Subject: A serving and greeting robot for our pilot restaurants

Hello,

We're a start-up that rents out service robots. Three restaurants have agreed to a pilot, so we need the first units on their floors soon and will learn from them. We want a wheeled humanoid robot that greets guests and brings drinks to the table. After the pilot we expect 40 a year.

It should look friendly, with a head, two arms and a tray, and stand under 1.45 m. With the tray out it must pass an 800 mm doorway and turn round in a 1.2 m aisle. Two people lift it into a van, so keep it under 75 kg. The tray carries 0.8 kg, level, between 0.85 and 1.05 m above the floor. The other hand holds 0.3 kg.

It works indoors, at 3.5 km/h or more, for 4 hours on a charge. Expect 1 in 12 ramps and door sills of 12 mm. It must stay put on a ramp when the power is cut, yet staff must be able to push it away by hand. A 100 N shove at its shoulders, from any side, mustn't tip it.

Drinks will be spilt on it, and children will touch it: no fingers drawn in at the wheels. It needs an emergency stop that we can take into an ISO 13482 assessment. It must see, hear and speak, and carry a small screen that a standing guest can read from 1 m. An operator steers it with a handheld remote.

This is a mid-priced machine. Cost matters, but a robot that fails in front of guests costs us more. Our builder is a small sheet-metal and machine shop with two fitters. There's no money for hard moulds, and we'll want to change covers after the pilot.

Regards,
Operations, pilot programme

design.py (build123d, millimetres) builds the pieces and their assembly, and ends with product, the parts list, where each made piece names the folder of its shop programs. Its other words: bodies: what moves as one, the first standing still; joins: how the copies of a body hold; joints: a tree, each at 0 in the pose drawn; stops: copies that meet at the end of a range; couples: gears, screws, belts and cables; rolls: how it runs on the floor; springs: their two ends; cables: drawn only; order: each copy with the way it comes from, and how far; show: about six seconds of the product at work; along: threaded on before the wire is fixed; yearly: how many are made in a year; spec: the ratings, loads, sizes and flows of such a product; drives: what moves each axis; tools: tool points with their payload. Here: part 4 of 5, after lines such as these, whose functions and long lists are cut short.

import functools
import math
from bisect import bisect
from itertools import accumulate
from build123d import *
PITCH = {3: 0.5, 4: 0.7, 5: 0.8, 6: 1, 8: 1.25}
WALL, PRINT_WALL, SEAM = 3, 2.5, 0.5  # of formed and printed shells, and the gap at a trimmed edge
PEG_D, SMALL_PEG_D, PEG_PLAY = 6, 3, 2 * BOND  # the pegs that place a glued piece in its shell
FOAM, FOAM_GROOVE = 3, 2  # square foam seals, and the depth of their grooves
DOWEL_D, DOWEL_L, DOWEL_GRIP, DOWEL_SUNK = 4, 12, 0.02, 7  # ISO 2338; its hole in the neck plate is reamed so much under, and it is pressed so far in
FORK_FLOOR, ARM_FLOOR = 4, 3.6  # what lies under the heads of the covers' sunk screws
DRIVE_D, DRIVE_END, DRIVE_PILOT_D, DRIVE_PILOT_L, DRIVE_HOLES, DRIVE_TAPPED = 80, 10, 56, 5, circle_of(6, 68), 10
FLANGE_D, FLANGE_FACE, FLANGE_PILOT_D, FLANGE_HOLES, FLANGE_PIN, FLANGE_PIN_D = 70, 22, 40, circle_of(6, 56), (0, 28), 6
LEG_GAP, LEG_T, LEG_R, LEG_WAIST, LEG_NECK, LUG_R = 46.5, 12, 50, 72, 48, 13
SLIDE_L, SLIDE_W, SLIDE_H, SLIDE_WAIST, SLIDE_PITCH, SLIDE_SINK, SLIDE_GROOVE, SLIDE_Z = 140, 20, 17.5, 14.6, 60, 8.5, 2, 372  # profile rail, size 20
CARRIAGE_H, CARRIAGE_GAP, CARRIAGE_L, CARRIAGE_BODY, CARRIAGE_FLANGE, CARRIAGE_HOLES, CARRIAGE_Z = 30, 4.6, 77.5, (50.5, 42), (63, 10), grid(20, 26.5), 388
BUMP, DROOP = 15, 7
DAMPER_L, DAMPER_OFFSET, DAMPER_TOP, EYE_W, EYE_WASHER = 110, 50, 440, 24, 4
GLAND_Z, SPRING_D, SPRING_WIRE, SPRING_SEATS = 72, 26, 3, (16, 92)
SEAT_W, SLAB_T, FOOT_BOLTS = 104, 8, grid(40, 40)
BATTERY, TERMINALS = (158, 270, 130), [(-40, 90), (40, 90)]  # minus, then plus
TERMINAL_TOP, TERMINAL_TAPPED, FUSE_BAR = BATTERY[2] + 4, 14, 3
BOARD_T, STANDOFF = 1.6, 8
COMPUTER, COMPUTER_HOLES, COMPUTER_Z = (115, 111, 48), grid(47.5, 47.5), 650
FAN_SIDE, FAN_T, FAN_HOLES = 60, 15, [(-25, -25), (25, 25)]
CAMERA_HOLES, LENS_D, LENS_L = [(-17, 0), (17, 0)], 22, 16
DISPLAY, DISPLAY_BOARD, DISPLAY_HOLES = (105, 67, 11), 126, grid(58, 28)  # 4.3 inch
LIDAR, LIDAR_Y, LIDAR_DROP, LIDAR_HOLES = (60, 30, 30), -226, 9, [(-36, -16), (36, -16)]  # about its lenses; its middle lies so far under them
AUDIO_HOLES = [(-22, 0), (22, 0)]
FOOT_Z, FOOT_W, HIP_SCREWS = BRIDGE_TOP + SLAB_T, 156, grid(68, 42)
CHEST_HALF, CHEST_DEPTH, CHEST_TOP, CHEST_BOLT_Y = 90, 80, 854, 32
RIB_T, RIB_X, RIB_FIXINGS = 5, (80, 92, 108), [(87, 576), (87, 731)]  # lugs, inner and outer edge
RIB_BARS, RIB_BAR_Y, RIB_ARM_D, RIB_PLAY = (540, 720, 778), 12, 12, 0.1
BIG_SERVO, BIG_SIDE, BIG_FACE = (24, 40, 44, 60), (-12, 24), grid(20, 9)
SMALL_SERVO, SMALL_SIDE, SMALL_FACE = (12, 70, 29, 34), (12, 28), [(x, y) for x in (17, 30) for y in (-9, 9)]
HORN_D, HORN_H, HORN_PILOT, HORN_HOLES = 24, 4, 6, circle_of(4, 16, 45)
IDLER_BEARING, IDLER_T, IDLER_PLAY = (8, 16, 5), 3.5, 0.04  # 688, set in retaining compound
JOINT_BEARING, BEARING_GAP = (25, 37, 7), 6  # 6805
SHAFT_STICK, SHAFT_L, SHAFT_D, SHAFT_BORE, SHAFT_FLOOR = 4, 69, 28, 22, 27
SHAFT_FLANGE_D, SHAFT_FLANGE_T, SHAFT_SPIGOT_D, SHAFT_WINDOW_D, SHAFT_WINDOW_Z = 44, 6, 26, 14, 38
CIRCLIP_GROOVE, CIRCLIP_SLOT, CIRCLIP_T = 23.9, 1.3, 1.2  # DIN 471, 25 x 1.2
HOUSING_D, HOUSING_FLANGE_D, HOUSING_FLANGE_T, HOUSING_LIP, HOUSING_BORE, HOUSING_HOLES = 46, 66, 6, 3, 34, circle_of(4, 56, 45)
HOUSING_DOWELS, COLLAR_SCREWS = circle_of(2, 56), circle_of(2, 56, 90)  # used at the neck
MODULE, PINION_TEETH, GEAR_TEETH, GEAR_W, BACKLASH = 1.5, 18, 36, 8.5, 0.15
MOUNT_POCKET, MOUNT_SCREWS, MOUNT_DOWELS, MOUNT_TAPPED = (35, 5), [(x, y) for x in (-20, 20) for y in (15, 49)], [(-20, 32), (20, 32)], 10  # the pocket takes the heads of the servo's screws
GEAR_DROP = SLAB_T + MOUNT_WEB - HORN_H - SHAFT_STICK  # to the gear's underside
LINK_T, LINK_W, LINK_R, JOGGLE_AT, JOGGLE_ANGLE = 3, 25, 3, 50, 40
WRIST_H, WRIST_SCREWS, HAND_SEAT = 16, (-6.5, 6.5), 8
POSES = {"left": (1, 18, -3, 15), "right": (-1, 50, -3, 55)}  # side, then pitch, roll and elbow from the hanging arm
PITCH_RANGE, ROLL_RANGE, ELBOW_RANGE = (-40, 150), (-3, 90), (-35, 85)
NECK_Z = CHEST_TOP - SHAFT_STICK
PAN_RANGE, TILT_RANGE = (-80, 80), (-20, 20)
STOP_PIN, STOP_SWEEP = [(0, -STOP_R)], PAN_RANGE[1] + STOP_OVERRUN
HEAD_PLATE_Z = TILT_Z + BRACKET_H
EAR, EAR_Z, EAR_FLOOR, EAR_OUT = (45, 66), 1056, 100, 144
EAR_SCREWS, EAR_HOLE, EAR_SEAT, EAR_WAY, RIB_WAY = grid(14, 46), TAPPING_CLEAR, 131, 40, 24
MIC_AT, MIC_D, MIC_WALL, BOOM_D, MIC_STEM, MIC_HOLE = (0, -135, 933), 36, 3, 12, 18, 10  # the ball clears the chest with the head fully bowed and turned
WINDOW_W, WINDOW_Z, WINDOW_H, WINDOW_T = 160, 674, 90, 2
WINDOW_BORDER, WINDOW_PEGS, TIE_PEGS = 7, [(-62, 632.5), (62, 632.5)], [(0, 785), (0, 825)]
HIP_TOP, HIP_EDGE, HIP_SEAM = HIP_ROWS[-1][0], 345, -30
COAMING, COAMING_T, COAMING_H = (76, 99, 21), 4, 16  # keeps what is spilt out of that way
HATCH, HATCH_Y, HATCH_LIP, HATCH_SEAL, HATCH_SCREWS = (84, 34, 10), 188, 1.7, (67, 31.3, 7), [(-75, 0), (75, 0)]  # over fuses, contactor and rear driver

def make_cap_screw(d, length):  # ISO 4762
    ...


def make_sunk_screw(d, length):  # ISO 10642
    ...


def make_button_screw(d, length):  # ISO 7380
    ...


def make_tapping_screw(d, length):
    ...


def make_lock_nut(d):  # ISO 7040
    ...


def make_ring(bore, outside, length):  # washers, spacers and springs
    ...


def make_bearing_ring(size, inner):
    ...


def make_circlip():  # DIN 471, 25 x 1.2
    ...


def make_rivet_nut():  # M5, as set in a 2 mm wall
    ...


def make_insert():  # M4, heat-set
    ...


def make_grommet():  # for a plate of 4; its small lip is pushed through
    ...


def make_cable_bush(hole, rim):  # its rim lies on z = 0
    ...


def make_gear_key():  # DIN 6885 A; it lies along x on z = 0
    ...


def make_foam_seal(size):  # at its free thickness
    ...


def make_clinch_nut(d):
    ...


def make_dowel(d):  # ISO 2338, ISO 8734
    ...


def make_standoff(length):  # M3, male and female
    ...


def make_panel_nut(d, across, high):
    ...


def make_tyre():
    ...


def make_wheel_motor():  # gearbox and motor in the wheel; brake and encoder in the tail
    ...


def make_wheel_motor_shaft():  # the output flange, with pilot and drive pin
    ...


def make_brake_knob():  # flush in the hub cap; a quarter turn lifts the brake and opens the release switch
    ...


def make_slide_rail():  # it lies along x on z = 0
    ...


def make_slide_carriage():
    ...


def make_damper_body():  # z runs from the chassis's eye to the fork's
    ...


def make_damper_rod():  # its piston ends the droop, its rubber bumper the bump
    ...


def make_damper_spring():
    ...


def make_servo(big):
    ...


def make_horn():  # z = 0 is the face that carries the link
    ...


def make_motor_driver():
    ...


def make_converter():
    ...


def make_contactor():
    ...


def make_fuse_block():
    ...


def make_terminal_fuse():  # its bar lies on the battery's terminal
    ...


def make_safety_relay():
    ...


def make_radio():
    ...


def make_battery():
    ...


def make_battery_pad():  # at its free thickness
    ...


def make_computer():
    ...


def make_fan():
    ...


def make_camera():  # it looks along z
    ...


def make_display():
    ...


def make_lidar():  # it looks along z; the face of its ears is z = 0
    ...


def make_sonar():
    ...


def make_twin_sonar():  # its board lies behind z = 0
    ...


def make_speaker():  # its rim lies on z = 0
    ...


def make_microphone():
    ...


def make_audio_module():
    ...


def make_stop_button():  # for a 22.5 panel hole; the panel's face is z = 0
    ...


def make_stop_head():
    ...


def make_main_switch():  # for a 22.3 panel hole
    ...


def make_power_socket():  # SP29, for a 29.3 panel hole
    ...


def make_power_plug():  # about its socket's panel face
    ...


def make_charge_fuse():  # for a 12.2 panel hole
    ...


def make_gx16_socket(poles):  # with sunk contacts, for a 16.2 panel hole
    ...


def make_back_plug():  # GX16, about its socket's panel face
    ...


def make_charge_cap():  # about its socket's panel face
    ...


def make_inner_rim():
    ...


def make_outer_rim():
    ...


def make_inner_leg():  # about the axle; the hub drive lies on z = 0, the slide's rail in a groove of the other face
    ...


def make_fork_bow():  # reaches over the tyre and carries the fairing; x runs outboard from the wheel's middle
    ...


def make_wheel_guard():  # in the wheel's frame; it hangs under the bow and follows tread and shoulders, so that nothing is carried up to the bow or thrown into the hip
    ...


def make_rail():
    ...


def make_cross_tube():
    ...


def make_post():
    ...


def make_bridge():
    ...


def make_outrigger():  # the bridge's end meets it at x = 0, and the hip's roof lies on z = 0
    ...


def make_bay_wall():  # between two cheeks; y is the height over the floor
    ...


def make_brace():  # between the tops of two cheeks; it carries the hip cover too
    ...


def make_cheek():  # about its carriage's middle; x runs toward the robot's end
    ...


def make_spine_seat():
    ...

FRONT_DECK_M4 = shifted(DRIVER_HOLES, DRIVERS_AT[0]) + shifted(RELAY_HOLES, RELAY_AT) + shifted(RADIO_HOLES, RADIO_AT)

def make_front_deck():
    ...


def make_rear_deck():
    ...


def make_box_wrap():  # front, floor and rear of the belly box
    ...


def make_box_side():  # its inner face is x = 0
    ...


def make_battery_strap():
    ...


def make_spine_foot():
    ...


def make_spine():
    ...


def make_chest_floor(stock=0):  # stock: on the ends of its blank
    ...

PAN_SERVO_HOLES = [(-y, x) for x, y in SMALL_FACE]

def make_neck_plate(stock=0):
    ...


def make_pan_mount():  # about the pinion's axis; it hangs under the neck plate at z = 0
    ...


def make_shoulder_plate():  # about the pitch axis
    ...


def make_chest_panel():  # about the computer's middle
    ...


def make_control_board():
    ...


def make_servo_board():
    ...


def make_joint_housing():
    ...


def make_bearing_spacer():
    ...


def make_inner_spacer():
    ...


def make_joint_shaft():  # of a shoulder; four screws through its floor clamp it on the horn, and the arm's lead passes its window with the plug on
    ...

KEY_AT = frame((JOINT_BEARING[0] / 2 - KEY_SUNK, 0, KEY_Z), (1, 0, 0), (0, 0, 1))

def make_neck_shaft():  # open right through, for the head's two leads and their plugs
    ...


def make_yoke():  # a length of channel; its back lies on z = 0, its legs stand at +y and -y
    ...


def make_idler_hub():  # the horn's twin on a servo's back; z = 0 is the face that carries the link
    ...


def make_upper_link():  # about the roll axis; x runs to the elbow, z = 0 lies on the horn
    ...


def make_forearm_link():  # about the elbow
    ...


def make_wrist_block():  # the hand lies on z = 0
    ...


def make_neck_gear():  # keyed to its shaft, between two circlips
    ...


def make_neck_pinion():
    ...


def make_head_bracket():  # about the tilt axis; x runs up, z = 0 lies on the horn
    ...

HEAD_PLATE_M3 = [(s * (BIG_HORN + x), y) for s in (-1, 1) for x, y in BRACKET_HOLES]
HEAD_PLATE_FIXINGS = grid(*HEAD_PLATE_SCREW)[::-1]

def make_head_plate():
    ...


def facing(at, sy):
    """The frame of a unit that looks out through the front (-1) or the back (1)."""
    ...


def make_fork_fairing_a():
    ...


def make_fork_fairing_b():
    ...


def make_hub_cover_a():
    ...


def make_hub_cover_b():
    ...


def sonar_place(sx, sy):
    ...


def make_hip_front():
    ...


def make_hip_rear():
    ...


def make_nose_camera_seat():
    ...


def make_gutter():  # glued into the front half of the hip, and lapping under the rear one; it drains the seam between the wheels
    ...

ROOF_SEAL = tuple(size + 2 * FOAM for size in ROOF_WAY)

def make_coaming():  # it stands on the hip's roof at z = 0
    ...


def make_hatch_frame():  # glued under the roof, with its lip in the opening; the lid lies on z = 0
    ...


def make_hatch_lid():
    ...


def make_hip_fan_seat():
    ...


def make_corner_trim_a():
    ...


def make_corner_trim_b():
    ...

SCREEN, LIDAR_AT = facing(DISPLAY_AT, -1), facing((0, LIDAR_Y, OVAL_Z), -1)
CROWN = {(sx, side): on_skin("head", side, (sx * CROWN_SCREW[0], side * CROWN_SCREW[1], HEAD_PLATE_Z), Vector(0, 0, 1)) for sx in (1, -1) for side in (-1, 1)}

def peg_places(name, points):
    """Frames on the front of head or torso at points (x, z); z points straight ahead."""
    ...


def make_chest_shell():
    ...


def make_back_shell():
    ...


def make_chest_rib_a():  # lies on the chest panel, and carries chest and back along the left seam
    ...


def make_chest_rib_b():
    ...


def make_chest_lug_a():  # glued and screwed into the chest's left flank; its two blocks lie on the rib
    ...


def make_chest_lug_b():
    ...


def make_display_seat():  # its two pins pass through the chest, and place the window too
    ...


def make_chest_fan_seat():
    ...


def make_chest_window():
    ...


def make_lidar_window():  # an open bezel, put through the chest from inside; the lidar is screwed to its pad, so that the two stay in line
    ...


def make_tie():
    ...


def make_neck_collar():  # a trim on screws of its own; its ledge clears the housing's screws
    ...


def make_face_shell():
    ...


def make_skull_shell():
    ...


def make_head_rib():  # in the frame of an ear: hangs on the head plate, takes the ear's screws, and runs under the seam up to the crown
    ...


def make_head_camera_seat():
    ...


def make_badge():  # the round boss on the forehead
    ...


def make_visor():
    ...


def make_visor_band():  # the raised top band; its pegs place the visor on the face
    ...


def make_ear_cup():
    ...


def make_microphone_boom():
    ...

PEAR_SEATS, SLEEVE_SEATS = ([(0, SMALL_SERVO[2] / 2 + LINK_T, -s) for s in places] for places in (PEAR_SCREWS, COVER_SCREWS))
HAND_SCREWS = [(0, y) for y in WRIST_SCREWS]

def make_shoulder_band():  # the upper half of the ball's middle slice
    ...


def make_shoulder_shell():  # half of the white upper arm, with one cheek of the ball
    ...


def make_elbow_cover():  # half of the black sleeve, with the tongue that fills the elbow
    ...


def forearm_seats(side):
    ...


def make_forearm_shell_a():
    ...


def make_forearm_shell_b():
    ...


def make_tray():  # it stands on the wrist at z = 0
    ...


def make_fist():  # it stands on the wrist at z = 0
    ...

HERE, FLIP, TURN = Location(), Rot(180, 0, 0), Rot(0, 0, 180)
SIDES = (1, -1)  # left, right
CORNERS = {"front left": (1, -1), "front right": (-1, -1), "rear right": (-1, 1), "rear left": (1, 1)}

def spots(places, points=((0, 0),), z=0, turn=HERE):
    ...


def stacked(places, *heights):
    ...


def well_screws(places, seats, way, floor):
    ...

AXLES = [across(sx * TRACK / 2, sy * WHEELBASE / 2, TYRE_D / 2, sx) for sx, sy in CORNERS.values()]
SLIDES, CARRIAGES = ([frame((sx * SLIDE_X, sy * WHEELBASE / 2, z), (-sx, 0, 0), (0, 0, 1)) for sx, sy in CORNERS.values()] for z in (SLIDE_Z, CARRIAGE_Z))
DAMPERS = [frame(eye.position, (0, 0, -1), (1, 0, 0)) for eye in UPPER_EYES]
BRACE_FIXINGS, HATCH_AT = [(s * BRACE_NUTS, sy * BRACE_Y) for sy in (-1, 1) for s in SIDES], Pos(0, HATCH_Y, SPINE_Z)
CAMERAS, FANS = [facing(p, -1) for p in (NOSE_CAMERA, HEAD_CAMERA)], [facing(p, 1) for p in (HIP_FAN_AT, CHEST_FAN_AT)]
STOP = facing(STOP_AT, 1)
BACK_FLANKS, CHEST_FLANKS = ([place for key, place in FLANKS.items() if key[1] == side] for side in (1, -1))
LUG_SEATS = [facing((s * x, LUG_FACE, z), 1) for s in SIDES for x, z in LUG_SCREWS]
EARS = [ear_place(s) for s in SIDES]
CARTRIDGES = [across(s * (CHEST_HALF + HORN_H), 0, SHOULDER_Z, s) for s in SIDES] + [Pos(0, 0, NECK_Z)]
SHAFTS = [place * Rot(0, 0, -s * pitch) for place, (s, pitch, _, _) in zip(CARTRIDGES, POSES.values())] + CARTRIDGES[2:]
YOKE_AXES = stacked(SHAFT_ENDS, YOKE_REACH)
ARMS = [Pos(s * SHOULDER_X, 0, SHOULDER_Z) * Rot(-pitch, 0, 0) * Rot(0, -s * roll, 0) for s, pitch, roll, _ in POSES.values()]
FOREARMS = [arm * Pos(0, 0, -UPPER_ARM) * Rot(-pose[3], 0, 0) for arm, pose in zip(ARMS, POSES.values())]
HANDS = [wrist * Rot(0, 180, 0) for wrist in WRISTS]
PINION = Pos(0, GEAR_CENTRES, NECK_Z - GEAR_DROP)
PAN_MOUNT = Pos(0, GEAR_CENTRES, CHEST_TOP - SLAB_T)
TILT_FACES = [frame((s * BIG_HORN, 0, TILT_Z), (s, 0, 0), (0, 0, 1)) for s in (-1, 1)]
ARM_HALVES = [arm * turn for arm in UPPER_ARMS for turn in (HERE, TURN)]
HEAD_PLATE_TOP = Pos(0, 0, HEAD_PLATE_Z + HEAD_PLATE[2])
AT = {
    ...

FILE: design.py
    "Upper arm screw": well_screws(ARM_HALVES, PEAR_SEATS + SLEEVE_SEATS, (0, 1, 0), ARM_FLOOR),
    "Forearm shell A": FOREARMS,
    "Forearm shell B": FOREARMS,
    "Forearm screw": [screw for forearm in FOREARMS for s in SIDES for screw in well_screws([forearm], forearm_seats(s), (s, 0, 0), ARM_FLOOR)],
    "Fist": HANDS[:1],
    "Fist screw": spots(HANDS[:1], HAND_SCREWS, HAND_SEAT),
    "Tray": HANDS[1:],
    "Tray screw": spots(HANDS[1:], HAND_SCREWS, HAND_SEAT),
    "Neck collar": [Pos(0, 0, CHEST_TOP)],
    "Collar screw": spots([HERE], COLLAR_SCREWS, CHEST_TOP + HOUSING_FLANGE_T + WALL),
    "Neck gear": [Pos(0, 0, NECK_Z - GEAR_DROP)],
    "Gear key": [SHAFTS[2] * KEY_AT],
    "Gear circlip": stacked(SHAFTS[2:], -GEAR_DROP - CIRCLIP_T),
    "Neck pinion": [PINION],
    "Gear screw": spots([PINION], HORN_HOLES, GEAR_W),
    "Neck dowel": spots([HERE], HOUSING_DOWELS, CHEST_TOP - DOWEL_SUNK) + spots([PAN_MOUNT], MOUNT_DOWELS, DOWEL_SUNK, FLIP),
    "Pan stop pin": spots([HERE], STOP_PIN, CHEST_TOP - SLAB_T + DOWEL_SUNK, FLIP),
    "Pan mount": [PAN_MOUNT],
    "Pan mount screw": spots([PAN_MOUNT], MOUNT_SCREWS, SLAB_T),
    "Pan servo screw": spots([PAN_MOUNT], PAN_SERVO_HOLES, -MOUNT_POCKET[1]),
    "Head bracket": TILT_FACES,
    "Head plate": [Pos(0, 0, HEAD_PLATE_Z)],
    "Head plate screw": spots([HERE], HEAD_PLATE_M3, HEAD_PLATE_Z - LINK_T, FLIP),
    "Audio module": [HEAD_PLATE_TOP],
    "Audio screw": spots([HEAD_PLATE_TOP], AUDIO_HOLES, 2),
    "Hip front": [HERE],
    "Hip rear": [HERE],
    "Nose camera seat": [HERE],
    "Gutter": [HERE, Pos(0, 2 * HIP_SEAM) * TURN],
    "Coaming": [Pos(0, 0, HIP_TOP)],
    "Roof seal": [Pos(0, 0, HIP_TOP + FOAM_GROOVE - FOAM)],
    "Hatch frame": [HATCH_AT],
    "Hatch insert": spots([HATCH_AT], HATCH_SCREWS),
    "Hatch seal": stacked([HATCH_AT], -FOAM_GROOVE),
    "Hatch lid": [HATCH_AT],
    "Hatch screw": spots([HATCH_AT], HATCH_SCREWS, WALL),
    "Hip fan seat": [HERE],
    "Corner trim A": [HERE, TURN],
    "Corner trim B": [HERE, TURN],
    "Corner sonar": [sonar_place(*corner) for corner in CORNERS.values()],
    "Camera": CAMERAS,
    "Display": [SCREEN],
    "Lidar": [LIDAR_AT],
    "Sensor screw": spots(CAMERAS, CAMERA_HOLES, -2, FLIP) + spots([SCREEN], DISPLAY_HOLES, -2, FLIP),
    "Lidar screw": spots([LIDAR_AT], LIDAR_HOLES, -2, FLIP),
    "Fan": stacked(FANS, -FAN_T),
    "Fan screw": spots(FANS, FAN_HOLES, -FAN_T, FLIP),
    "Shell insert": stacked(BACK_FLANKS, -WALL - RIB_PLAY),
    "Lug insert": [place for k in (0, 1) for place in LUG_SEATS[2 * k:2 * k + 2] + stacked([CHEST_FLANKS[k]], -WALL - RIB_PLAY)],
    "Chest lug A": [HERE],
    "Chest lug B": [HERE],
    "Chest screw": stacked(LUG_SEATS, RIB_T),
    "Head insert": [place for s in SIDES for place in spots([HERE], [p for p in HEAD_PLATE_FIXINGS if p[0] * s > 0], HEAD_PLATE_Z) + stacked([CROWN[s, -1], CROWN[s, 1]], -WALL - RIB_PLAY)],
    "Crown screw": list(CROWN.values()),
    "Flank screw": BACK_FLANKS + CHEST_FLANKS,
    "Head rib screw": spots([HEAD_PLATE_TOP], HEAD_PLATE_FIXINGS),
    "Hip screw": spots([HERE], HIP_SCREWS, HIP_TOP + COAMING_T),
    "Brace screw": spots([HERE], BRACE_FIXINGS, HIP_TOP),
    "Chest shell": [HERE],
    "Back shell": [HERE],
    "Display seat": [HERE],
    "Window pin": stacked(peg_places("torso", WINDOW_PEGS), WINDOW_T - DOWEL_L),
    "Chest fan seat": [HERE],
    "Chest window": [HERE],
    "Lidar window": [HERE],
    "Tie": [HERE],
    "Stop button": [STOP],
    "Stop button head": [STOP],
    "Face shell": [HERE],
    "Skull shell": [HERE],
    "Head rib": EARS,
    "Head camera seat": [HERE],
    "Badge": [HERE],
    "Visor": [HERE],
    "Visor band": [HERE],
    "Ear cup": EARS,
    "Ear screw": spots(EARS, EAR_SCREWS, EAR_SEAT - EAR_FLOOR),
    "Speaker": stacked(EARS, EAR_OUT - EAR_FLOOR - PRINT_WALL),
    "Microphone boom": [HERE],
    "Microphone": [facing(MIC_AT, 1) * Pos(0, 0, MIC_WALL - MIC_D / 2)],
}
BEARINGS = ("Joint bearing", "Idler bearing")
AT |= {f"{name} inner": AT[f"{name} outer"] for name in BEARINGS}


def placed(name, piece):
    return [place * piece for place in AT[name]]


if __name__ == "__main__":
    assembly = Compound(children=[
        *placed("Rail", make_rail()),  # Rail
        *placed("Cross tube", make_cross_tube()),  # Cross tube
        *placed("Post", make_post()),  # Post
        *placed("Bridge", make_bridge()),  # Bridge
        *placed("Cheek", make_cheek()),  # Cheek
        *placed("Brace", make_brace()),  # Brace
        *placed("Spine seat", make_spine_seat()),  # Spine seat
        *placed("Outrigger", make_outrigger()),  # Outrigger
        *placed("Outrigger nut", make_clinch_nut(5)),  # Outrigger nut
        *placed("Outrigger screw", make_button_screw(5, 10)),  # Outrigger screw
        *placed("Bay wall", make_bay_wall()),  # Bay wall
        *placed("Bay wall screw", make_button_screw(5, 16)),  # Bay wall screw
        *placed("Rivet nut", make_rivet_nut()),  # Rivet nut
        *placed("Inner leg", make_inner_leg()),  # Inner leg
        *placed("Slide rail", make_slide_rail()),  # Slide rail
        *placed("Slide screw", make_cap_screw(5, 16)),  # Slide screw
        *placed("Slide carriage", make_slide_carriage()),  # Slide carriage
        *placed("Carriage screw", make_cap_screw(6, 16)),  # Carriage screw
        *placed("Fork bow", make_fork_bow()),  # Fork bow
        *placed("Bow screw", make_cap_screw(5, 12)),  # Bow screw
        *placed("Wheel guard", make_wheel_guard()),  # Wheel guard
        *placed("Guard screw", make_tapping_screw(3.5, 13)),  # Guard screw
        *placed("Damper body", make_damper_body()),  # Damper body
        *placed("Damper rod", make_damper_rod()),  # Damper rod
        *placed("Damper spring", make_damper_spring()),  # Damper spring
        *placed("Damper washer", make_ring(8.4, 21, EYE_WASHER)),  # Damper washer
        *placed("Upper damper bolt", make_cap_screw(8, 45)),  # Upper damper bolt
        *placed("Lower damper bolt", make_button_screw(8, 35)),  # Lower damper bolt
        *placed("Damper nut", make_lock_nut(8)),  # Damper nut
        *placed("Tyre", make_tyre()),  # Tyre
        *placed("Inner rim", make_inner_rim()),  # Inner rim
        *placed("Outer rim", make_outer_rim()),  # Outer rim
        *placed("Rim screw", make_sunk_screw(6, 40)),  # Rim screw
        *placed("Wheel motor", make_wheel_motor()),  # Wheel motor
        *placed("Wheel motor shaft", make_wheel_motor_shaft()),  # Wheel motor shaft
        *placed("Brake knob", make_brake_knob()),  # Brake knob
        *placed("Motor screw", make_cap_screw(5, 20)),  # Motor screw
        *placed("Wheel screw", make_cap_screw(6, 20)),  # Wheel screw
        *placed("Fork fairing A", make_fork_fairing_a()),  # Fork fairing A
        *placed("Fork fairing B", make_fork_fairing_b()),  # Fork fairing B
        *placed("Hub cover A", make_hub_cover_a()),  # Hub cover A
        *placed("Hub cover B", make_hub_cover_b()),  # Hub cover B
        *placed("Fork cover screw", make_cap_screw(4, 10)),  # Fork cover screw
        *placed("Twin sonar", make_twin_sonar()),  # Twin sonar
        *placed("Front deck", make_front_deck()),  # Front deck
        *placed("Rear deck", make_rear_deck()),  # Rear deck
        *placed("Deck screw", make_cap_screw(5, 16)),  # Deck screw
        *placed("Wheel lead grommet", make_grommet()),  # Wheel lead grommet
        *placed("Bay grommet", make_grommet()),  # Bay grommet
        *placed("Motor driver", make_motor_driver()),  # Motor driver
        *placed("Safety relay", make_safety_relay()),  # Safety relay
        *placed("Radio", make_radio()),  # Radio
        *placed("Servo converter", make_converter()),  # Servo converter
        *placed("Logic converter", make_converter()),  # Logic converter
        *placed("Contactor", make_contactor()),  # Contactor
        *placed("Fuse block", make_fuse_block()),  # Fuse block
        *placed("Unit screw", make_cap_screw(4, 8)),  # Unit screw
        *placed("Control board", make_control_board()),  # Control board
        *placed("Servo board", make_servo_board()),  # Servo board
        *placed("Board standoff", make_standoff(STANDOFF)),  # Board standoff
        *placed("Board screw", make_cap_screw(3, 6)),  # Board screw
        *placed("Box wrap", make_box_wrap()),  # Box wrap
        *placed("Box side", make_box_side()),  # Box side
        *placed("Box screw", make_cap_screw(5, 16)),  # Box screw
        *placed("Battery", make_battery()),  # Battery
        *placed("Terminal fuse", make_terminal_fuse()),  # Terminal fuse
        *placed("Terminal screw", make_cap_screw(6, 12)),  # Terminal screw
        *placed("Battery strap", make_battery_strap()),  # Battery strap
        *placed("Battery pad", make_battery_pad()),  # Battery pad
        *placed("Strap nut", make_clinch_nut(4)),  # Strap nut
        *placed("Strap screw", make_cap_screw(4, 8)),  # Strap screw
        *placed("Main switch", make_main_switch()),  # Main switch
        *placed("Power socket", make_power_socket()),  # Power socket
        *placed("Power socket nut", make_panel_nut(29, 36, 6)),  # Power socket nut
        *placed("Power plug", make_power_plug()),  # Power plug
        *placed("Charge fuse", make_charge_fuse()),  # Charge fuse
        *placed("Charge fuse nut", make_panel_nut(12, 15, 3)),  # Charge fuse nut
        *placed("Charge socket", make_gx16_socket(3)),  # Charge socket
        *placed("Charge cap", make_charge_cap()),  # Charge cap
        *placed("Socket nut", make_panel_nut(16, 19, 3)),  # Socket nut
        *placed("Switch nut", make_panel_nut(22, 27, 6)),  # Switch nut
        *placed("Spine foot", make_spine_foot()),  # Spine foot
        *placed("Foot bolt", make_cap_screw(8, 16)),  # Foot bolt
        *placed("Spine", make_spine()),  # Spine
        *placed("Lower spine screw", make_sunk_screw(6, 20)),  # Lower spine screw
        *placed("Upper spine screw", make_cap_screw(6, 20)),  # Upper spine screw
        *placed("Chest floor", make_chest_floor()),  # Chest floor
        *placed("Shoulder plate", make_shoulder_plate()),  # Shoulder plate
        *placed("Neck plate", make_neck_plate()),  # Neck plate
        *placed("Chest frame screw", make_cap_screw(4, 16)),  # Chest frame screw
        *placed("Chest panel", make_chest_panel()),  # Chest panel
        *placed("Panel screw", make_cap_screw(4, 10)),  # Panel screw
        *placed("Grommet", make_grommet()),  # Grommet
        *placed("Back socket", make_gx16_socket(6)),  # Back socket
        *placed("Back plug", make_back_plug()),  # Back plug
        *placed("Chest rib A", make_chest_rib_a()),  # Chest rib A
        *placed("Chest rib B", make_chest_rib_b()),  # Chest rib B
        *placed("Rib screw", make_cap_screw(4, 10)),  # Rib screw
        *placed("Computer", make_computer()),  # Computer
        *placed("Computer screw", make_cap_screw(3, 8)),  # Computer screw
        *placed("Joint housing", make_joint_housing()),  # Joint housing
        *placed("Housing screw", make_cap_screw(4, 12)),  # Housing screw
        *placed("Joint bearing outer", make_bearing_ring(JOINT_BEARING, False)),  # Joint bearing outer
        *placed("Joint bearing inner", make_bearing_ring(JOINT_BEARING, True)),  # Joint bearing inner
        *placed("Bearing spacer", make_bearing_spacer()),  # Bearing spacer
        *placed("Inner spacer", make_inner_spacer()),  # Inner spacer
        *placed("Joint shaft", make_joint_shaft()),  # Joint shaft
        *placed("Neck shaft", make_neck_shaft()),  # Neck shaft
        *placed("Circlip", make_circlip()),  # Circlip
        *placed("Shaft end bush", make_cable_bush(SHAFT_BORE, 4)),  # Shaft end bush
        *placed("Shaft side bush", make_cable_bush(SHAFT_WINDOW_D, 1.5)),  # Shaft side bush
        *placed("Yoke", make_yoke()),  # Yoke
        *placed("Yoke screw", make_cap_screw(4, 12)),  # Yoke screw
        *placed("Large servo", make_servo(True)),  # Large servo
        *placed("Large servo horn", make_horn()),  # Large servo horn
        *placed("Pitch servo screw", make_sunk_screw(3, 12)),  # Pitch servo screw
        *placed("Horn screw", make_cap_screw(3, 30)),  # Horn screw
        *placed("Yoke servo screw", make_cap_screw(3, 10)),  # Yoke servo screw
        *placed("Small servo", make_servo(False)),  # Small servo
        *placed("Small servo horn", make_horn()),  # Small servo horn
        *placed("Idler hub", make_idler_hub()),  # Idler hub
        *placed("Idler bearing outer", make_bearing_ring(IDLER_BEARING, False)),  # Idler bearing outer
        *placed("Idler bearing inner", make_bearing_ring(IDLER_BEARING, True)),  # Idler bearing inner
        *placed("Upper link", make_upper_link()),  # Upper link
        *placed("Link screw", make_cap_screw(3, 6)),  # Link screw
        *placed("Elbow servo screw", make_cap_screw(3, 8)),  # Elbow servo screw
        *placed("Forearm link", make_forearm_link()),  # Forearm link
        *placed("Wrist block", make_wrist_block()),  # Wrist block
        *placed("Wrist screw", make_cap_screw(4, 10)),  # Wrist screw
        *placed("Shoulder band", make_shoulder_band()),  # Shoulder band
        *placed("Band screw", make_cap_screw(3, 8)),  # Band screw
        *placed("Shoulder shell", make_shoulder_shell()),  # Shoulder shell
        *placed("Elbow cover", make_elbow_cover()),  # Elbow cover
        *placed("Upper arm screw", make_cap_screw(3, 6)),  # Upper arm screw
        *placed("Forearm shell A", make_forearm_shell_a()),  # Forearm shell A
        *placed("Forearm shell B", make_forearm_shell_b()),  # Forearm shell B
        *placed("Forearm screw", make_cap_screw(3, 6)),  # Forearm screw
        *placed("Fist", make_fist()),  # Fist
        *placed("Fist screw", make_cap_screw(4, 16)),  # Fist screw
        *placed("Tray", make_tray()),  # Tray
        *placed("Tray screw", make_sunk_screw(4, 16)),  # Tray screw
        *placed("Neck collar", make_neck_collar()),  # Neck collar
        *placed("Collar screw", make_cap_screw(3, 8)),  # Collar screw
        *placed("Neck gear", make_neck_gear()),  # Neck gear
        *placed("Gear key", make_gear_key()),  # Gear key
        *placed("Gear circlip", make_circlip()),  # Gear circlip
        *placed("Neck pinion", make_neck_pinion()),  # Neck pinion
        *placed("Gear screw", make_cap_screw(3, 12)),  # Gear screw
        *placed("Neck dowel", make_dowel(DOWEL_D)),  # Neck dowel
        *placed("Pan stop pin", make_dowel(DOWEL_D)),  # Pan stop pin
        *placed("Pan mount", make_pan_mount()),  # Pan mount
        *placed("Pan mount screw", make_cap_screw(4, 16)),  # Pan mount screw
        *placed("Pan servo screw", make_cap_screw(3, 16)),  # Pan servo screw
        *placed("Head bracket", make_head_bracket()),  # Head bracket
        *placed("Head plate", make_head_plate()),  # Head plate
        *placed("Head plate screw", make_cap_screw(3, 6)),  # Head plate screw
        *placed("Audio module", make_audio_module()),  # Audio module
        *placed("Audio screw", make_cap_screw(3, 6)),  # Audio screw
        *placed("Hip front", make_hip_front()),  # Hip front
        *placed("Hip rear", make_hip_rear()),  # Hip rear
        *placed("Nose camera seat", make_nose_camera_seat()),  # Nose camera seat
        *placed("Gutter", make_gutter()),  # Gutter
        *placed("Coaming", make_coaming()),  # Coaming
        *placed("Roof seal", make_foam_seal(ROOF_SEAL)),  # Roof seal
        *placed("Hatch frame", make_hatch_frame()),  # Hatch frame
        *placed("Hatch insert", make_insert()),  # Hatch insert
        *placed("Hatch seal", make_foam_seal(HATCH_SEAL)),  # Hatch seal
        *placed("Hatch lid", make_hatch_lid()),  # Hatch lid
        *placed("Hatch screw", make_button_screw(4, 10)),  # Hatch screw
        *placed("Hip fan seat", make_hip_fan_seat()),  # Hip fan seat
        *placed("Corner trim A", make_corner_trim_a()),  # Corner trim A
        *placed("Corner trim B", make_corner_trim_b()),  # Corner trim B
        *placed("Corner sonar", make_sonar()),  # Corner sonar
        *placed("Camera", make_camera()),  # Camera
        *placed("Display", make_display()),  # Display
        *placed("Lidar", make_lidar()),  # Lidar
        *placed("Sensor screw", make_tapping_screw(2.9, 9.5)),  # Sensor screw
        *placed("Lidar screw", make_tapping_screw(2.9, 9.5)),  # Lidar screw
        *placed("Fan", make_fan()),  # Fan
        *placed("Fan screw", make_tapping_screw(3.5, 22)),  # Fan screw
        *placed("Shell insert", make_insert()),  # Shell insert
        *placed("Lug insert", make_insert()),  # Lug insert
        *placed("Chest lug A", make_chest_lug_a()),  # Chest lug A
        *placed("Chest lug B", make_chest_lug_b()),  # Chest lug B
        *placed("Chest screw", make_cap_screw(4, 12)),  # Chest screw
        *placed("Head insert", make_insert()),  # Head insert
        *placed("Crown screw", make_button_screw(4, 10)),  # Crown screw
        *placed("Flank screw", make_button_screw(4, 10)),  # Flank screw
        *placed("Head rib screw", make_cap_screw(4, 12)),  # Head rib screw
        *placed("Hip screw", make_cap_screw(4, 16)),  # Hip screw
        *placed("Brace screw", make_button_screw(5, 16)),  # Brace screw
        *placed("Chest shell", make_chest_shell()),  # Chest shell
        *placed("Back shell", make_back_shell()),  # Back shell
        *placed("Display seat", make_display_seat()),  # Display seat
        *placed("Window pin", make_dowel(SMALL_PEG_D)),  # Window pin
        *placed("Chest fan seat", make_chest_fan_seat()),  # Chest fan seat
        *placed("Chest window", make_chest_window()),  # Chest window
        *placed("Lidar window", make_lidar_window()),  # Lidar window
        *placed("Tie", make_tie()),  # Tie
        *placed("Stop button", make_stop_button()),  # Stop button
        *placed("Stop button head", make_stop_head()),  # Stop button head
        *placed("Face shell", make_face_shell()),  # Face shell
        *placed("Skull shell", make_skull_shell()),  # Skull shell
        *placed("Head rib", make_head_rib()),  # Head rib
        *placed("Head camera seat", make_head_camera_seat()),  # Head camera seat
        *placed("Badge", make_badge()),  # Badge
        *placed("Visor", make_visor()),  # Visor
        *placed("Visor band", make_visor_band()),  # Visor band
        *placed("Ear cup", make_ear_cup()),  # Ear cup
        *placed("Ear screw", make_tapping_screw(3.5, 25)),  # Ear screw
        *placed("Speaker", make_speaker()),  # Speaker
        *placed("Microphone boom", make_microphone_boom()),  # Microphone boom
        *placed("Microphone", make_microphone()),  # Microphone
    ])


# ======== The product ========

def copies(name, *numbers):
    return [f"{name}-{n}" for n in numbers or range(1, len(AT[name]) + 1)]


def share(k, of, *names):
    """The copies that belong to the k-th of so many like corners or joints."""
    return [copy for name in names for copy in copies(name)[k * len(AT[name]) // of:(k + 1) * len(AT[name]) // of]]


def every(*names):
    return share(0, 1, *names)


def place_of(copy):
    name, number = copy.rsplit("-", 1)
    return AT[name][int(number) - 1]


def point(place, x=0, y=0, z=0):
    return [round(v, 3) for v in (place * Pos(x, y, z)).position]


def heading(place, x=0, y=0, z=1):
    return [round(v, 5) for v in (place * Pos(x, y, z)).position - place.position]


def made(material, finish, *names):
    return {name: {"folder": name.lower().replace(" ", "_"), "material": material, "finish": finish} for name in names}


def standard(size, *names):
    return {name: {"bought": size} for name in names}


def unit(title, finish, material, grams, threads=()):
    return {"bought": title, "finish": finish, "material": material, "grams": grams} | ({"threads": list(threads)} if threads else {})


def thread(d, start, end, male=False, pitch=None):
    return {"male": male, "d": d, "pitch": pitch or PITCH[d], "from": list(start), "to": list(end)}


def tapped(d, points, z0, z1):
    return [thread(d, (x, y, z0), (x, y, z1)) for x, y in points]


def servo_threads(size, sides, face):
    width, depth = size[2:]
    return tapped(3, face, depth / 2, depth / 2 - 7) + [thread(3, (x, s * width / 2, 0), (x, s * (width / 2 - 7), 0)) for x in sides for s in SIDES]


WHEEL_DRIVE = "brushless planetary hub motor 80 mm, 48 V 150 W, 3000 rpm, 40:1, output bearings for 2 kN, with Hall sensors, encoder, spring-applied brake with hand release and a release switch (NC, 12 V 1 A), and leads with plugs"
SLIDE = "profile rail and carriage 20, flanged, with end and side seals, 140 long, 17.8 kN"
DAMPER = "coil-over shock absorber, 110 between rubber-bushed eyes 8 x 24, spring 10 N/mm and 85 free, with preload ring and bump rubber"
LARGE_SERVO = "splash-proof brushless RS-485 bus servo 24 V 2 A, steel gears 400:1, 5 N m rated, 10 N m peak, 10 rpm, with spring-applied brake that holds 10 N m, 12-bit absolute encoder, and a steel horn with hardened drive pins"

SMALL_SERVO_NAME = "splash-proof brushless RS-485 bus servo 24 V 1 A, steel gears 250:1, 2 N m rated, 4 N m peak, 30 rpm, with spring-applied brake that holds 4 N m, and 12-bit absolute encoder"
STOP_BUTTON = "emergency stop button 22 mm, latching, 40 mm red mushroom, two NC contacts 24 V 3 A"
HORN_THREADS = tapped(3, HORN_HOLES, 0, 0.3 - HORN_H)

PIECES = {
    **made("mild steel S235", "black paint", "Rail", "Cross tube", "Post", "Bridge", "Cheek", "Brace", "Spine seat", "Outrigger"),
    **made("steel C45", "blackened steel", "Neck pinion"),
    **made("steel DC01", "#2a2c30 paint", "Box wrap", "Box side"),
    **made("steel DC01", "zinc steel", "Battery strap"),
    **made("aluminium A356", "white paint", "Inner rim", "Outer rim"),
    **made("aluminium 6061-T6", "aluminium", "Spine foot", "Chest floor", "Shoulder plate", "Neck plate", "Joint housing", "Bearing spacer", "Inner spacer", "Joint shaft", "Neck shaft", "Idler hub", "Wrist block", "Pan mount"),
    **made("aluminium 6061-T6", "white paint", "Inner leg"),
    **made("aluminium 6063-T6", "aluminium", "Spine", "Yoke"),
    **made("aluminium 5052-H32", "aluminium", "Chest panel", "Upper link", "Forearm link", "Head bracket", "Head plate"),
    **made("aluminium 5052-H32", "black paint", "Front deck", "Rear deck", "Bay wall"),
    **made("aluminium 5052-H32", "white paint", "Fork bow", "Hatch lid"),
    **made("aluminium 7075-T6", "aluminium", "Neck gear"),
    **made("FR4", "green plastic", "Control board", "Servo board"),
    **made("ABS", "white paint", "Hip front", "Hip rear", "Chest shell", "Back shell", "Face shell", "Skull shell"),
    **made("PA12", "white paint", "Fork fairing A", "Fork fairing B", "Hub cover A", "Hub cover B", "Wheel guard", "Hatch frame", "Badge", "Shoulder band", "Shoulder shell", "Tray"),
    **made("PA12", "white plastic", "Chest rib A", "Chest rib B", "Chest lug A", "Chest lug B", "Head rib", "Hip fan seat", "Chest fan seat", "Nose camera seat", "Head camera seat", "Gutter", "Coaming"),
    **made("PA12", "black paint", "Elbow cover", "Forearm shell A", "Forearm shell B", "Fist", "Ear cup", "Microphone boom", "Tie", "Neck collar", "Lidar window", "Display seat", "Visor band"),
    **made("PA12", "#2a2c30 paint", "Corner trim A", "Corner trim B"),
    **made("PC", "#14161a tinted plastic", "Visor", "Chest window"),  # smoke-tinted: camera and display look through them
    **standard("ISO4762 M3x6", "Link screw", "Upper arm screw", "Forearm screw", "Board screw", "Head plate screw", "Audio screw"),
    **standard("ISO4762 M3x8", "Elbow servo screw", "Band screw", "Computer screw", "Collar screw"),
    **standard("ISO4762 M3x10", "Yoke servo screw"),
    **standard("ISO4762 M3x12", "Gear screw"),
    **standard("ISO4762 M3x16", "Pan servo screw"),
    **standard("ISO4762 M3x30", "Horn screw"),
    **standard("ISO4762 M4x8", "Unit screw", "Strap screw"),
    **standard("ISO4762 M4x10", "Fork cover screw", "Panel screw", "Rib screw", "Wrist screw"),
    **standard("ISO4762 M4x12", "Housing screw", "Head rib screw", "Chest screw", "Yoke screw"),
    **standard("ISO4762 M4x16", "Chest frame screw", "Pan mount screw", "Fist screw", "Hip screw"),
    **standard("ISO4762 M5x12", "Bow screw"),
    **standard("ISO4762 M5x16", "Deck screw", "Box screw", "Slide screw"),
    **standard("ISO4762 M5x20", "Motor screw"),
    **standard("ISO4762 M6x12", "Terminal screw"),
    **standard("ISO4762 M6x16", "Carriage screw"),
    **standard("ISO4762 M6x20", "Upper spine screw", "Wheel screw"),
    **standard("ISO4762 M8x16", "Foot bolt"),
    **standard("ISO4762 M8x45", "Upper damper bolt"),
    **standard("ISO7380 M4x10", "Flank screw", "Crown screw", "Hatch screw"),
    **standard("ISO7380 M5x10", "Outrigger screw"),
    **standard("ISO7380 M5x16", "Brace screw", "Bay wall screw"),
    **standard("ISO7380 M8x35", "Lower damper bolt"),
    **standard("ISO10642 M3x12", "Pitch servo screw"),
    **standard("ISO10642 M4x16", "Tray screw"),
    **standard("ISO10642 M6x20", "Lower spine screw"),
    **standard("ISO10642 M6x40", "Rim screw"),
    **standard("TAPPING 2.9x9.5", "Sensor screw", "Lidar screw"),
    **standard("TAPPING 3.5x13", "Guard screw"),
    **standard("TAPPING 3.5x25", "Ear screw"),
    **standard("TAPPING 3.5x22", "Fan screw"),
    **standard("ISO2338 4x12", "Neck dowel"),
    "Window pin": {"bought": "ISO2338 3x12", "finish": "blackened steel"},
    **standard("ISO7040 M8", "Damper nut"),
    **standard("INSERT M4x8", "Shell insert", "Lug insert", "Head insert", "Hatch insert"),
    **standard("CLINCH M4", "Strap nut"),
    **standard("CLINCH M5", "Outrigger nut"),
    **standard("BEARING 6805", "Joint bearing inner", "Joint bearing outer"),
    **standard("BEARING 688", "Idler bearing inner", "Idler bearing outer"),
    **dict.fromkeys(("Circlip", "Gear circlip"), unit("shaft circlip DIN 471 25 x 1.2, groove 23.9 x 1.3", "blackened steel", "spring steel", 1.8) | {"flexible": True}),
    "Damper washer": unit("heavy washer DIN 7349 8.4 x 21 x 4", "zinc steel", "zinc steel", 9),
    "Pan stop pin": unit("hardened dowel pin 4 m6 x 12, steel, ISO 8734", "ground steel", "hardened steel, 60 HRC", 1.2),
    "Gear key": unit("parallel key DIN 6885 A 4 x 4 x 12", "steel", "steel", 1.4),
    "Rivet nut": unit("blind rivet nut M5, flat head, sheet 0.5-3, steel", "zinc steel", "zinc steel", 2, tapped(5, [(0, 0)], -6.5, -12)),
    "Board standoff": unit("male-female hexagon standoff M3 x 8 + 6, 5.5 across flats, brass", "brass", "brass", 1.8, [thread(3, (0, 0, -0.75), (0, 0, -6), True), thread(3, (0, 0, STANDOFF), (0, 0, STANDOFF - 6))]),
    **dict.fromkeys(("Grommet", "Bay grommet"), unit("rubber grommet for a 16 mm hole in 4 mm plate, bore 10", "black rubber", "rubber", 2)),
    "Wheel lead grommet": unit("slit rubber grommet for a 16 mm hole in 4 mm plate, bore 10", "black rubber", "rubber", 2),
    "Shaft end bush": unit("push-in cable bush for a 22 mm hole, nylon", "black plastic", "PA6", 1),
    "Shaft side bush": unit("slit push-in cable bush for a 14 mm hole, nylon", "black plastic", "PA6", 0.4),
    "Battery pad": unit("self-adhesive EPDM foam tape 25 x 6, cut to 140", "black rubber", "EPDM foam", 3),
    "Roof seal": unit("self-adhesive EPDM foam tape 3 x 3, cut to 580", "black rubber", "EPDM foam", 1),
    "Hatch seal": unit("self-adhesive EPDM foam tape 3 x 3, cut to 370", "black rubber", "EPDM foam", 0.6),
    "Power socket nut": unit("panel nut M29 x 1.5", "black plastic", "PA6", 3, [thread(29, (0, 0, 0), (0, 0, 6), pitch=1.5)]),
    "Charge fuse nut": unit("panel nut M12 x 1", "black plastic", "PA6", 0.4, [thread(12, (0, 0, 0), (0, 0, 3), pitch=1)]),
    "Switch nut": unit("panel nut M22 x 1.5", "black plastic", "PA6", 2, [thread(22, (0, 0, 0), (0, 0, 6), pitch=1.5)]),
    "Socket nut": unit("panel nut M16 x 1", "chrome", "brass", 3, [thread(16, (0, 0, 0), (0, 0, 3), pitch=1)]),
    "Tyre": unit("solid cellular scooter tyre 12 x 3.00-8 (300 x 76), block tread", "black rubber", "rubber", 1400),
    "Wheel motor": unit(WHEEL_DRIVE, "blackened steel", "steel", 1650, tapped(5, DRIVE_HOLES, -LEG_GAP, DRIVE_TAPPED - LEG_GAP)),
    "Wheel motor shaft": unit(WHEEL_DRIVE, "steel", "steel", 580, tapped(6, FLANGE_HOLES, FLANGE_FACE, DRIVE_END + 0.5)),
    "Brake knob": unit(WHEEL_DRIVE, "white plastic", "PA6", 5),
    "Slide rail": unit(SLIDE, "ground steel", "bearing steel", 310),
    "Slide carriage": unit(SLIDE, "ground steel", "bearing steel", 400, tapped(6, CARRIAGE_HOLES, CARRIAGE_H, CARRIAGE_H - CARRIAGE_FLANGE[1])),
    "Damper body": unit(DAMPER, "black paint", "aluminium", 60),
    "Damper rod": unit(DAMPER, "chrome", "steel", 70),
    "Damper spring": unit(DAMPER, "black paint", "spring steel", 35),
    "Large servo": unit(LARGE_SERVO, "black paint", "aluminium", 420, servo_threads(BIG_SERVO, BIG_SIDE, BIG_FACE)),
    "Large servo horn": unit(LARGE_SERVO, "steel", "steel", 16, HORN_THREADS),
    "Small servo": unit(SMALL_SERVO_NAME, "black paint", "aluminium", 200, servo_threads(SMALL_SERVO, SMALL_SIDE, SMALL_FACE)),
    "Small servo horn": unit(SMALL_SERVO_NAME, "aluminium", "aluminium", 8, HORN_THREADS),
    "Battery": unit("LiFePO4 battery pack 48 V 15 Ah, 50 A, with protection board, thermistor, terminal boots and a diode-blocked charge port", "#23406e plastic", "ABS", 7000, tapped(6, TERMINALS, TERMINAL_TOP, TERMINAL_TOP - TERMINAL_TAPPED)),
    "Motor driver": unit("dual brushless motor driver 48 V, 2 x 6 A peak, CAN with switchable 120 ohm termination, with soft start, Hall, encoder and inhibit inputs, two brake outputs, and a 12 V 10 mA enable input that gates bridges and brake outputs", "black paint", "aluminium", 380),
    "Servo converter": unit("DC-DC converter 48 V to 24 V 15 A, current-limited", "aluminium", "aluminium", 280),
    "Logic converter": unit("DC-DC converter 48 V to 12 V 10 A, current-limited", "aluminium", "aluminium", 240),
    "Contactor": unit("DC contactor 60 V 80 A, coil 12 V 3 W, with coil varistor, mirror contact and stud boots", "black plastic", "PA6-GF30", 190),
    "Fuse block": unit("fuse block 58 V 60 A, split bus with minus bar and stud boots, blade fuses 15, 15, 10 and 5 A", "black plastic", "PA6-GF30", 140),
    "Terminal fuse": unit("battery terminal fuse block with 50 A 58 V fuse", "#c0281e plastic", "PA6-GF30", 50),
    "Charge fuse": unit("panel fuse holder M12 with ceramic 5 x 20 fuse, 5 A 125 V DC", "black plastic", "PA6", 5, [thread(12, (0, 0, -1), (0, 0, -12), True, 1)]),
    "Power socket": unit("circular panel socket SP29, 3 poles, 50 A", "black plastic", "PA6", 35, [thread(29, (0, 0, -1), (0, 0, -12), True, 1.5), thread(28, (0, 0, 3), (0, 0, 15), True, 1.5)]),
    "Power plug": unit("circular cable plug SP29, 3 poles, 50 A, with cable clamp", "black plastic", "PA6", 60, [thread(28, (0, 0, 5), (0, 0, 15), pitch=1.5)]),
    "Safety relay": unit("two-channel safety relay 12 V, three safety contacts 6 A and a signalling contact, with a feedback loop for the contactors' mirror contacts", "#e0b020 plastic", "PC", 170),
    "Radio": unit("2.4 GHz remote-control receiver 5 V, serial, with fail-safe, in one set with its two-stick handset", "black plastic", "ABS", 40),
    "Computer": unit("fanless embedded computer 12 V 25 W, with Wi-Fi, four USB 3 ports, a TTL serial port and a fan output", "black paint", "aluminium", 700, tapped(3, COMPUTER_HOLES, 0, 8)),
    "Fan": unit("axial fan 60 x 60 x 15, 12 V 2 W, 28 m3/h, with finger guard", "black plastic", "PBT-GF30", 41),
    "Camera": unit("USB camera module 5 V, wide-angle lens", "black plastic", "ABS", 25),
    "Display": unit("4.3 inch IPS LCD module 5 V 2 W, USB", "black plastic", "glass", 110),
    "Lidar": unit("solid-state lidar 5 V 2 W, 12 m, 100 degrees wide, splash-proof, USB", "black plastic", "ABS", 90),
    "Corner sonar": unit("ultrasonic range sensor 25 mm, 5 V, 2 m", "black plastic", "ABS", 15),
    "Twin sonar": unit("ultrasonic range module, sender and receiver, 5 V", "black plastic", "ABS", 8),
    "Speaker": unit("round loudspeaker 50 mm, 8 ohm, 2 W", "black plastic", "steel", 37),
    "Microphone": unit("electret microphone capsule 9.7 x 4.5", "aluminium", "aluminium", 1),
    "Audio module": unit("USB hub and audio module 5 V 3 W, bus-powered, with microphone input and 2 x 1 W amplifier", "black plastic", "FR4", 18),
    "Stop button": unit(STOP_BUTTON, "#e0b020 plastic", "PA6", 40, [thread(22, (0, 0, -1), (0, 0, -13), True, 1.5)]),
    "Stop button head": unit(STOP_BUTTON, "#c0281e plastic", "PA6", 15),
    "Main switch": unit("rotary battery isolator switch 22 mm, 60 V 63 A", "#c0281e plastic", "PA6", 70, [thread(22, (0, 0, -1), (0, 0, -12), True, 1.5)]),
    "Charge socket": unit("circular panel connector GX16, 3 sunk female contacts, 7 A", "chrome", "zinc", 12, [thread(16, (0, 0, -1), (0, 0, -10), True, 1)]),
    "Charge cap": unit("push-on dust cap for GX16", "black rubber", "rubber", 1.5),
    "Back socket": unit("circular panel connector GX16, 6 sunk female contacts, 4 A", "chrome", "zinc", 12, [thread(16, (0, 0, -1), (0, 0, -10), True, 1), thread(16, (0, 0, 2.5), (0, 0, 8), True, 1)]),
    "Back plug": unit("circular cable plug GX16, 6 poles, 4 A, with cable clamp", "chrome", "zinc", 16, [thread(16, (0, 0, 3), (0, 0, 8), pitch=1)]),
}

BODIES, JOINTS, SPRINGS, STOPS, DRIVES, JOINS = {"chassis": []}, [], [], [], [], []


def hinge(name, on, at, axis, limits=None, drawn=0):
    JOINTS.append({"name": name, "type": "hinge", "on": on, "moves": name, "at": at, "axis": axis} | ({"range": [v - drawn for v in limits]} if limits else {}))


def drive(joint, by, rated, peak, speed):
    """Every drive has a spring-applied brake."""
    DRIVES.append({"joint": joint, "by": by, "rated": rated, "peak": peak, "speed": speed, "brake": True})


def join(how, these, those):
    """Each of these to its own one of those, or all to the one."""
    JOINS.extend([a, those[k * len(those) // len(these)], how] for k, a in enumerate(these))


def hand_of(k):
    """A corner's covers and trim: their hand and their copy."""
    return f"{'AB'[k % 2]}-{k // 2 + 1}"


# It steers by skidding: turning on the spot takes 15 N m at each wheel on a floor with a friction of 0.8
for k, (corner, (sx, sy)) in enumerate(CORNERS.items()):
    fork, wheel = f"{corner} fork", f"{corner} wheel"
    BODIES[fork] = (share(k, 4, "Inner leg", "Slide rail", "Slide screw", "Fork bow", "Bow screw", "Wheel guard", "Guard screw", "Damper rod", "Lower damper bolt", "Wheel motor", "Brake knob", "Motor screw", "Fork cover screw", "Twin sonar")
                    + [f"Fork fairing {hand_of(k)}", f"Hub cover {hand_of(k)}"])
    BODIES[wheel] = share(k, 4, "Tyre", "Inner rim", "Outer rim", "Rim screw", "Wheel screw", "Wheel motor shaft")
    JOINTS.append({"name": fork, "type": "slide", "on": "chassis", "moves": fork, "at": point(CARRIAGES[k], z=SLIDE_H / 2), "axis": [0, 0, 1], "range": [-DROOP, BUMP]})  # it droops into a dip, or as the body rolls
    hinge(wheel, fork, point(AXLES[k]), [1, 0, 0])
    SPRINGS.append({"copy": f"Damper spring-{k + 1}", "from": ["chassis", point(DAMPERS[k], z=SPRING_SEATS[0])], "to": [fork, point(DAMPERS[k], z=SPRING_SEATS[1])]})
    STOPS += [{"joint": fork, "at": at, "between": share(k, 4, "Damper rod", "Damper body")} for at in (-DROOP, BUMP)]
    drive(wheel, share(k, 4, "Wheel motor", "Wheel motor shaft"), 16, 24, 450)
    join("glue", share(k, 4, "Twin sonar"), [f"Fork fairing {hand_of(k)}"])
    join("glue", [f"Corner trim {hand_of(k)}", f"Corner sonar-{k + 1}"], ["Hip front-1" if sy < 0 else "Hip rear-1"])

# Each range is its joint's own. The controller also keeps fist and tray off hip, chest and head, which no range here says
# Where arm or chin closes on the body, it holds that servo to 2 N m over the limb's weight, which is under 50 N on a finger
TURNING = ("Shaft end bush", "Joint bearing inner", "Inner spacer", "Circlip", "Yoke", "Yoke screw", "Yoke servo screw")
for k, (side, (s, pitch, roll, elbow)) in enumerate(POSES.items()):
    shoulder, upper_arm, forearm = (f"{side} {part}" for part in ("shoulder", "upper arm", "forearm"))
    BODIES[shoulder] = share(k, 3, *TURNING) + share(k, 2, "Joint shaft", "Horn screw", "Shaft side bush", "Shoulder band", "Band screw") + [f"Large servo horn-{k + 4}", *share(k, 5, "Large servo", "Idler bearing outer")]
    BODIES[upper_arm] = (share(k, 2, "Upper link", "Elbow servo screw", "Shoulder shell", "Elbow cover", "Upper arm screw") + share(k, 5, "Large servo horn", "Idler hub", "Idler bearing inner", "Link screw")
                         + [f"Small servo-{k + 1}", f"Idler bearing outer-{k + 4}"])
    BODIES[forearm] = (share(k, 2, "Forearm link", "Wrist block", "Wrist screw", "Forearm shell A", "Forearm shell B", "Forearm screw") + share(k + 3, 5, "Idler hub", "Idler bearing inner", "Link screw")
                       + [f"Small servo horn-{k + 1}"] + (every("Fist", "Fist screw") if s > 0 else every("Tray", "Tray screw")))
    hinge(shoulder, "chassis", point(ARMS[k]), [-1, 0, 0], PITCH_RANGE, pitch)
    hinge(upper_arm, shoulder, point(ARMS[k]), heading(ARMS[k], 0, -s, 0), ROLL_RANGE, roll)
    hinge(forearm, upper_arm, point(FOREARMS[k]), heading(FOREARMS[k], -1, 0, 0), ELBOW_RANGE, elbow)
    drive(shoulder, [f"Large servo-{k + 4}", f"Large servo horn-{k + 4}"], 5, 10, 60)
    drive(upper_arm, share(k, 5, "Large servo", "Large servo horn"), 5, 10, 60)
    drive(forearm, share(k, 3, "Small servo", "Small servo horn"), 2, 4, 90)

BODIES["neck"] = share(2, 3, *TURNING) + share(2, 5, "Large servo", "Idler bearing outer") + every("Neck shaft", "Neck gear", "Gear key", "Gear circlip")
BODIES["neck pinion"] = ["Neck pinion-1", "Small servo horn-3", *every("Gear screw")]
BODIES["head"] = (share(2, 5, "Large servo horn", "Idler hub", "Idler bearing inner", "Link screw") + ["Grommet-3"] + share(1, 2, "Camera") + share(1, 4, "Sensor screw")
                  + every("Head bracket", "Head plate", "Head plate screw", "Audio module", "Audio screw", "Head rib", "Head insert", "Head rib screw", "Face shell", "Skull shell", "Crown screw", "Head camera seat",
                          "Badge", "Visor", "Visor band", "Ear cup", "Ear screw", "Speaker", "Microphone boom", "Microphone"))
hinge("neck", "chassis", point(CARTRIDGES[2]), [0, 0, 1], PAN_RANGE)
hinge("neck pinion", "chassis", point(PINION), [0, 0, 1])
hinge("head", "neck", point(YOKE_AXES[2]), [1, 0, 0], TILT_RANGE)
drive("neck", share(2, 3, "Small servo", "Small servo horn"), 3.6, 7.2, 90)  # through the 2:1 gears
drive("head", share(2, 5, "Large servo", "Large servo horn"), 5, 10, 60)

for rail in copies("Rail"):
    join("weld", every("Cross tube"), [rail])
join("weld", every("Post"), every("Rail"))
join("weld", every("Post", "Spine seat", "Outrigger"), every("Bridge"))
join("weld", every("Cheek"), copies("Rail", 1, 2, 2, 1))
join("weld", every("Cheek"), every("Brace"))
join("weld", every("Box side"), every("Box wrap"))
join("crimp", every("Rivet nut")[:16], copies("Rail", 1, 2, 1, 2, 2, 1) + every("Brace"))
join("crimp", every("Rivet nut")[16:], [f"{tube}-{n}" for n in (1, 2) for tube in ("Rail", "Rail", "Post")])
join("press", every("Outrigger nut"), every("Outrigger"))
join("press", every("Neck dowel", "Pan stop pin"), every("Neck plate"))
join("press", every("Strap nut"), every("Battery strap"))
join("press", every("Shaft end bush", "Shaft side bush"), every("Joint shaft", "Neck shaft", "Joint shaft"))  # they hold by small ribs
join("press", every("Grommet"), ["Chest panel-1"] * 2 + ["Head plate-1"])  # buttoned in by its lip
join("press", every("Wheel lead grommet"), every("Front deck", "Rear deck"))
join("press", every("Bay grommet"), every("Front deck", "Rear deck", "Rear deck"))
join("press", every("Tyre"), every("Inner rim"))  # stretched on, and shut in by the outer rim
join("press", every("Joint bearing inner"), every("Joint shaft", "Neck shaft"))
join("press", every("Charge cap"), every("Charge socket"))
join("press", every("Idler bearing inner"), every("Idler hub"))
for inserts, hosts in (("Shell insert", ("Chest rib A", "Chest rib B")), ("Lug insert", ("Chest lug A", "Chest lug B")), ("Head insert", ("Head rib",)), ("Hatch insert", ("Hatch frame",))):
    join("press", every(inserts), every(*hosts))  # melted in with a hot tip
join("glue", every("Idler bearing outer"), copies("Large servo", 1, 2, 3) + copies("Small servo", 1, 2))  # retaining compound
join("glue", every("Roof seal", "Hatch seal"), every("Coaming", "Hatch frame"))
join("glue", every("Gutter"), every("Hip front"))
join("glue", every("Hatch frame"), every("Hip rear"))
join("glue", every("Battery pad"), ["Battery strap-1"])
join("glue", every("Nose camera seat", "Hip fan seat"), every("Hip front", "Hip rear"))
join("glue", every("Chest lug A", "Chest lug B", "Display seat", "Chest window", "Lidar window", "Tie"), every("Chest shell"))
join("glue", every("Chest fan seat"), every("Back shell"))
join("glue", every("Window pin"), every("Display seat"))
join("glue", every("Head camera seat", "Badge", "Visor", "Microphone boom"), every("Face shell"))
join("glue", every("Visor band"), every("Visor"))
join("glue", every("Microphone"), every("Microphone boom"))
join("glue", every("Speaker"), every("Ear cup"))


# ---- Order of assembly

def put(these, way=None, travel=100):
    """One step: from a way in the robot's frame, or else along the first copy's own z (1 or -1)."""
    way = way if isinstance(way, (list, tuple)) else heading(place_of(these[0]), z=way or 1)
    return [{"put": these, "from": list(way), "travel": travel}]


def each(these, way=None, travel=100):
    return [step for copy in these for step in put([copy], way, travel)]


def screws(these, way=1, travel=40):
    """Fasteners go in along their own axes; those that point alike in one step."""
    lots = {}
    for copy in these:
        lots.setdefault(tuple(heading(place_of(copy), z=way)), []).append(copy)
    return [step for lot in lots.values() for step in put(lot, way, travel)]


def first(*these):
    return [{"put": list(these)}]


def bench(name, steps, way=None, travel=100, path=None):
    """A group that is built aside, and the step that brings it in."""
    return [{"group": name, "steps": steps}, {"put": [f"@{name}"]} | ({"path": path} if path else {"from": list(way), "travel": travel})]


def bearing(name, number, way):
    return put([f"{name} outer-{number}", f"{name} inner-{number}"], way)


ABOVE, BELOW, FRONT, BEHIND, RIGHT = (0, 0, 1), (0, 0, -1), (0, -1, 0), (0, 1, 0), (-1, 0, 0)


def frame_steps():
    cheeks = [step for cheek, (sx, _) in zip(copies("Cheek"), CORNERS.values()) for step in put([cheek], (sx, 0, 0))]
    outriggers = [step for outrigger, s in zip(copies("Outrigger"), SIDES) for step in put([outrigger], (s, 0, 0))]
    return (first("Rail-1") + put(every("Cross tube"), RIGHT, 200) + put(["Rail-2"], RIGHT) + put(every("Post"), ABOVE) + put(every("Bridge"), ABOVE) + put(every("Spine seat"), ABOVE)
            + cheeks[:1] + cheeks[3:] + put(every("Brace"), RIGHT, 250) + cheeks[1:3] + outriggers + screws(every("Rivet nut")) + screws(every("Outrigger nut"))
            + [{"put": [wall], "path": [[2 * s, 0, 0], [0, 0, -150]]} for wall, s in zip(copies("Bay wall"), SIDES)] + screws(every("Bay wall screw")))


def corner_steps(k):
    (corner, (sx, _)), own = list(CORNERS.items())[k], functools.partial(share, k, 4)
    out, inward = (sx, 0, 0), (-sx, 0, 0)
    wheel = first(*own("Inner rim")) + put(own("Tyre"), out) + put(own("Outer rim"), out) + screws(own("Rim screw"))
    bow = first(*own("Fork bow")) + put(own("Wheel guard"), BELOW, 150) + screws(own("Guard screw"))
    fork = (first(*own("Inner leg")) + put(own("Slide rail"), inward) + screws(own("Slide screw")) + put(own("Slide carriage"), ABOVE)
            + put(own("Wheel motor", "Wheel motor shaft", "Brake knob"), out) + screws(own("Motor screw")) + bench(f"{corner} wheel", wheel, out) + screws(own("Wheel screw"))
            + bench(f"{corner} bow", bow, ABOVE, 250) + screws(own("Bow screw")) + put(own("Damper body", "Damper rod", "Damper spring"), inward) + screws(own("Lower damper bolt"))
            + bench(f"{corner} fairing", first(f"Fork fairing {hand_of(k)}") + put(own("Twin sonar"), -1, 20), out, 200) + put([f"Hub cover {hand_of(k)}"], inward) + screws(own("Fork cover screw")))
    return screws(own("Upper damper bolt"), travel=50) + screws(own("Damper washer")) + bench(f"{corner} corner", fork, out) + screws(own("Carriage screw")) + screws(own("Damper nut"))


def base_steps():
    front = (first("Front deck-1") + screws(share(0, 2, "Wheel lead grommet") + every("Bay grommet")[:2]) + put(["Motor driver-1", "Safety relay-1", "Radio-1"], ABOVE) + screws(every("Unit screw")[:len(FRONT_DECK_M4)])
             + screws(share(0, 3, "Board standoff")) + put(every("Control board"), ABOVE) + screws(share(0, 3, "Board screw")))
    rear = (first("Rear deck-1") + screws(share(1, 2, "Wheel lead grommet") + every("Bay grommet")[2:])
            + put(["Motor driver-2", *every("Servo converter", "Logic converter", "Contactor", "Fuse block")], ABOVE) + screws(every("Unit screw")[len(FRONT_DECK_M4):]))
    spine = first("Spine foot-1") + put(every("Spine"), ABOVE) + screws(every("Lower spine screw"))
    return (bench("front deck", front, path=[[0, 0, 1], [0, -350, 0]]) + bench("rear deck", rear, path=[[0, 0, 1], [0, 350, 0]]) + screws(every("Deck screw")) + bench("spine", spine, ABOVE) + screws(every("Foot bolt")))
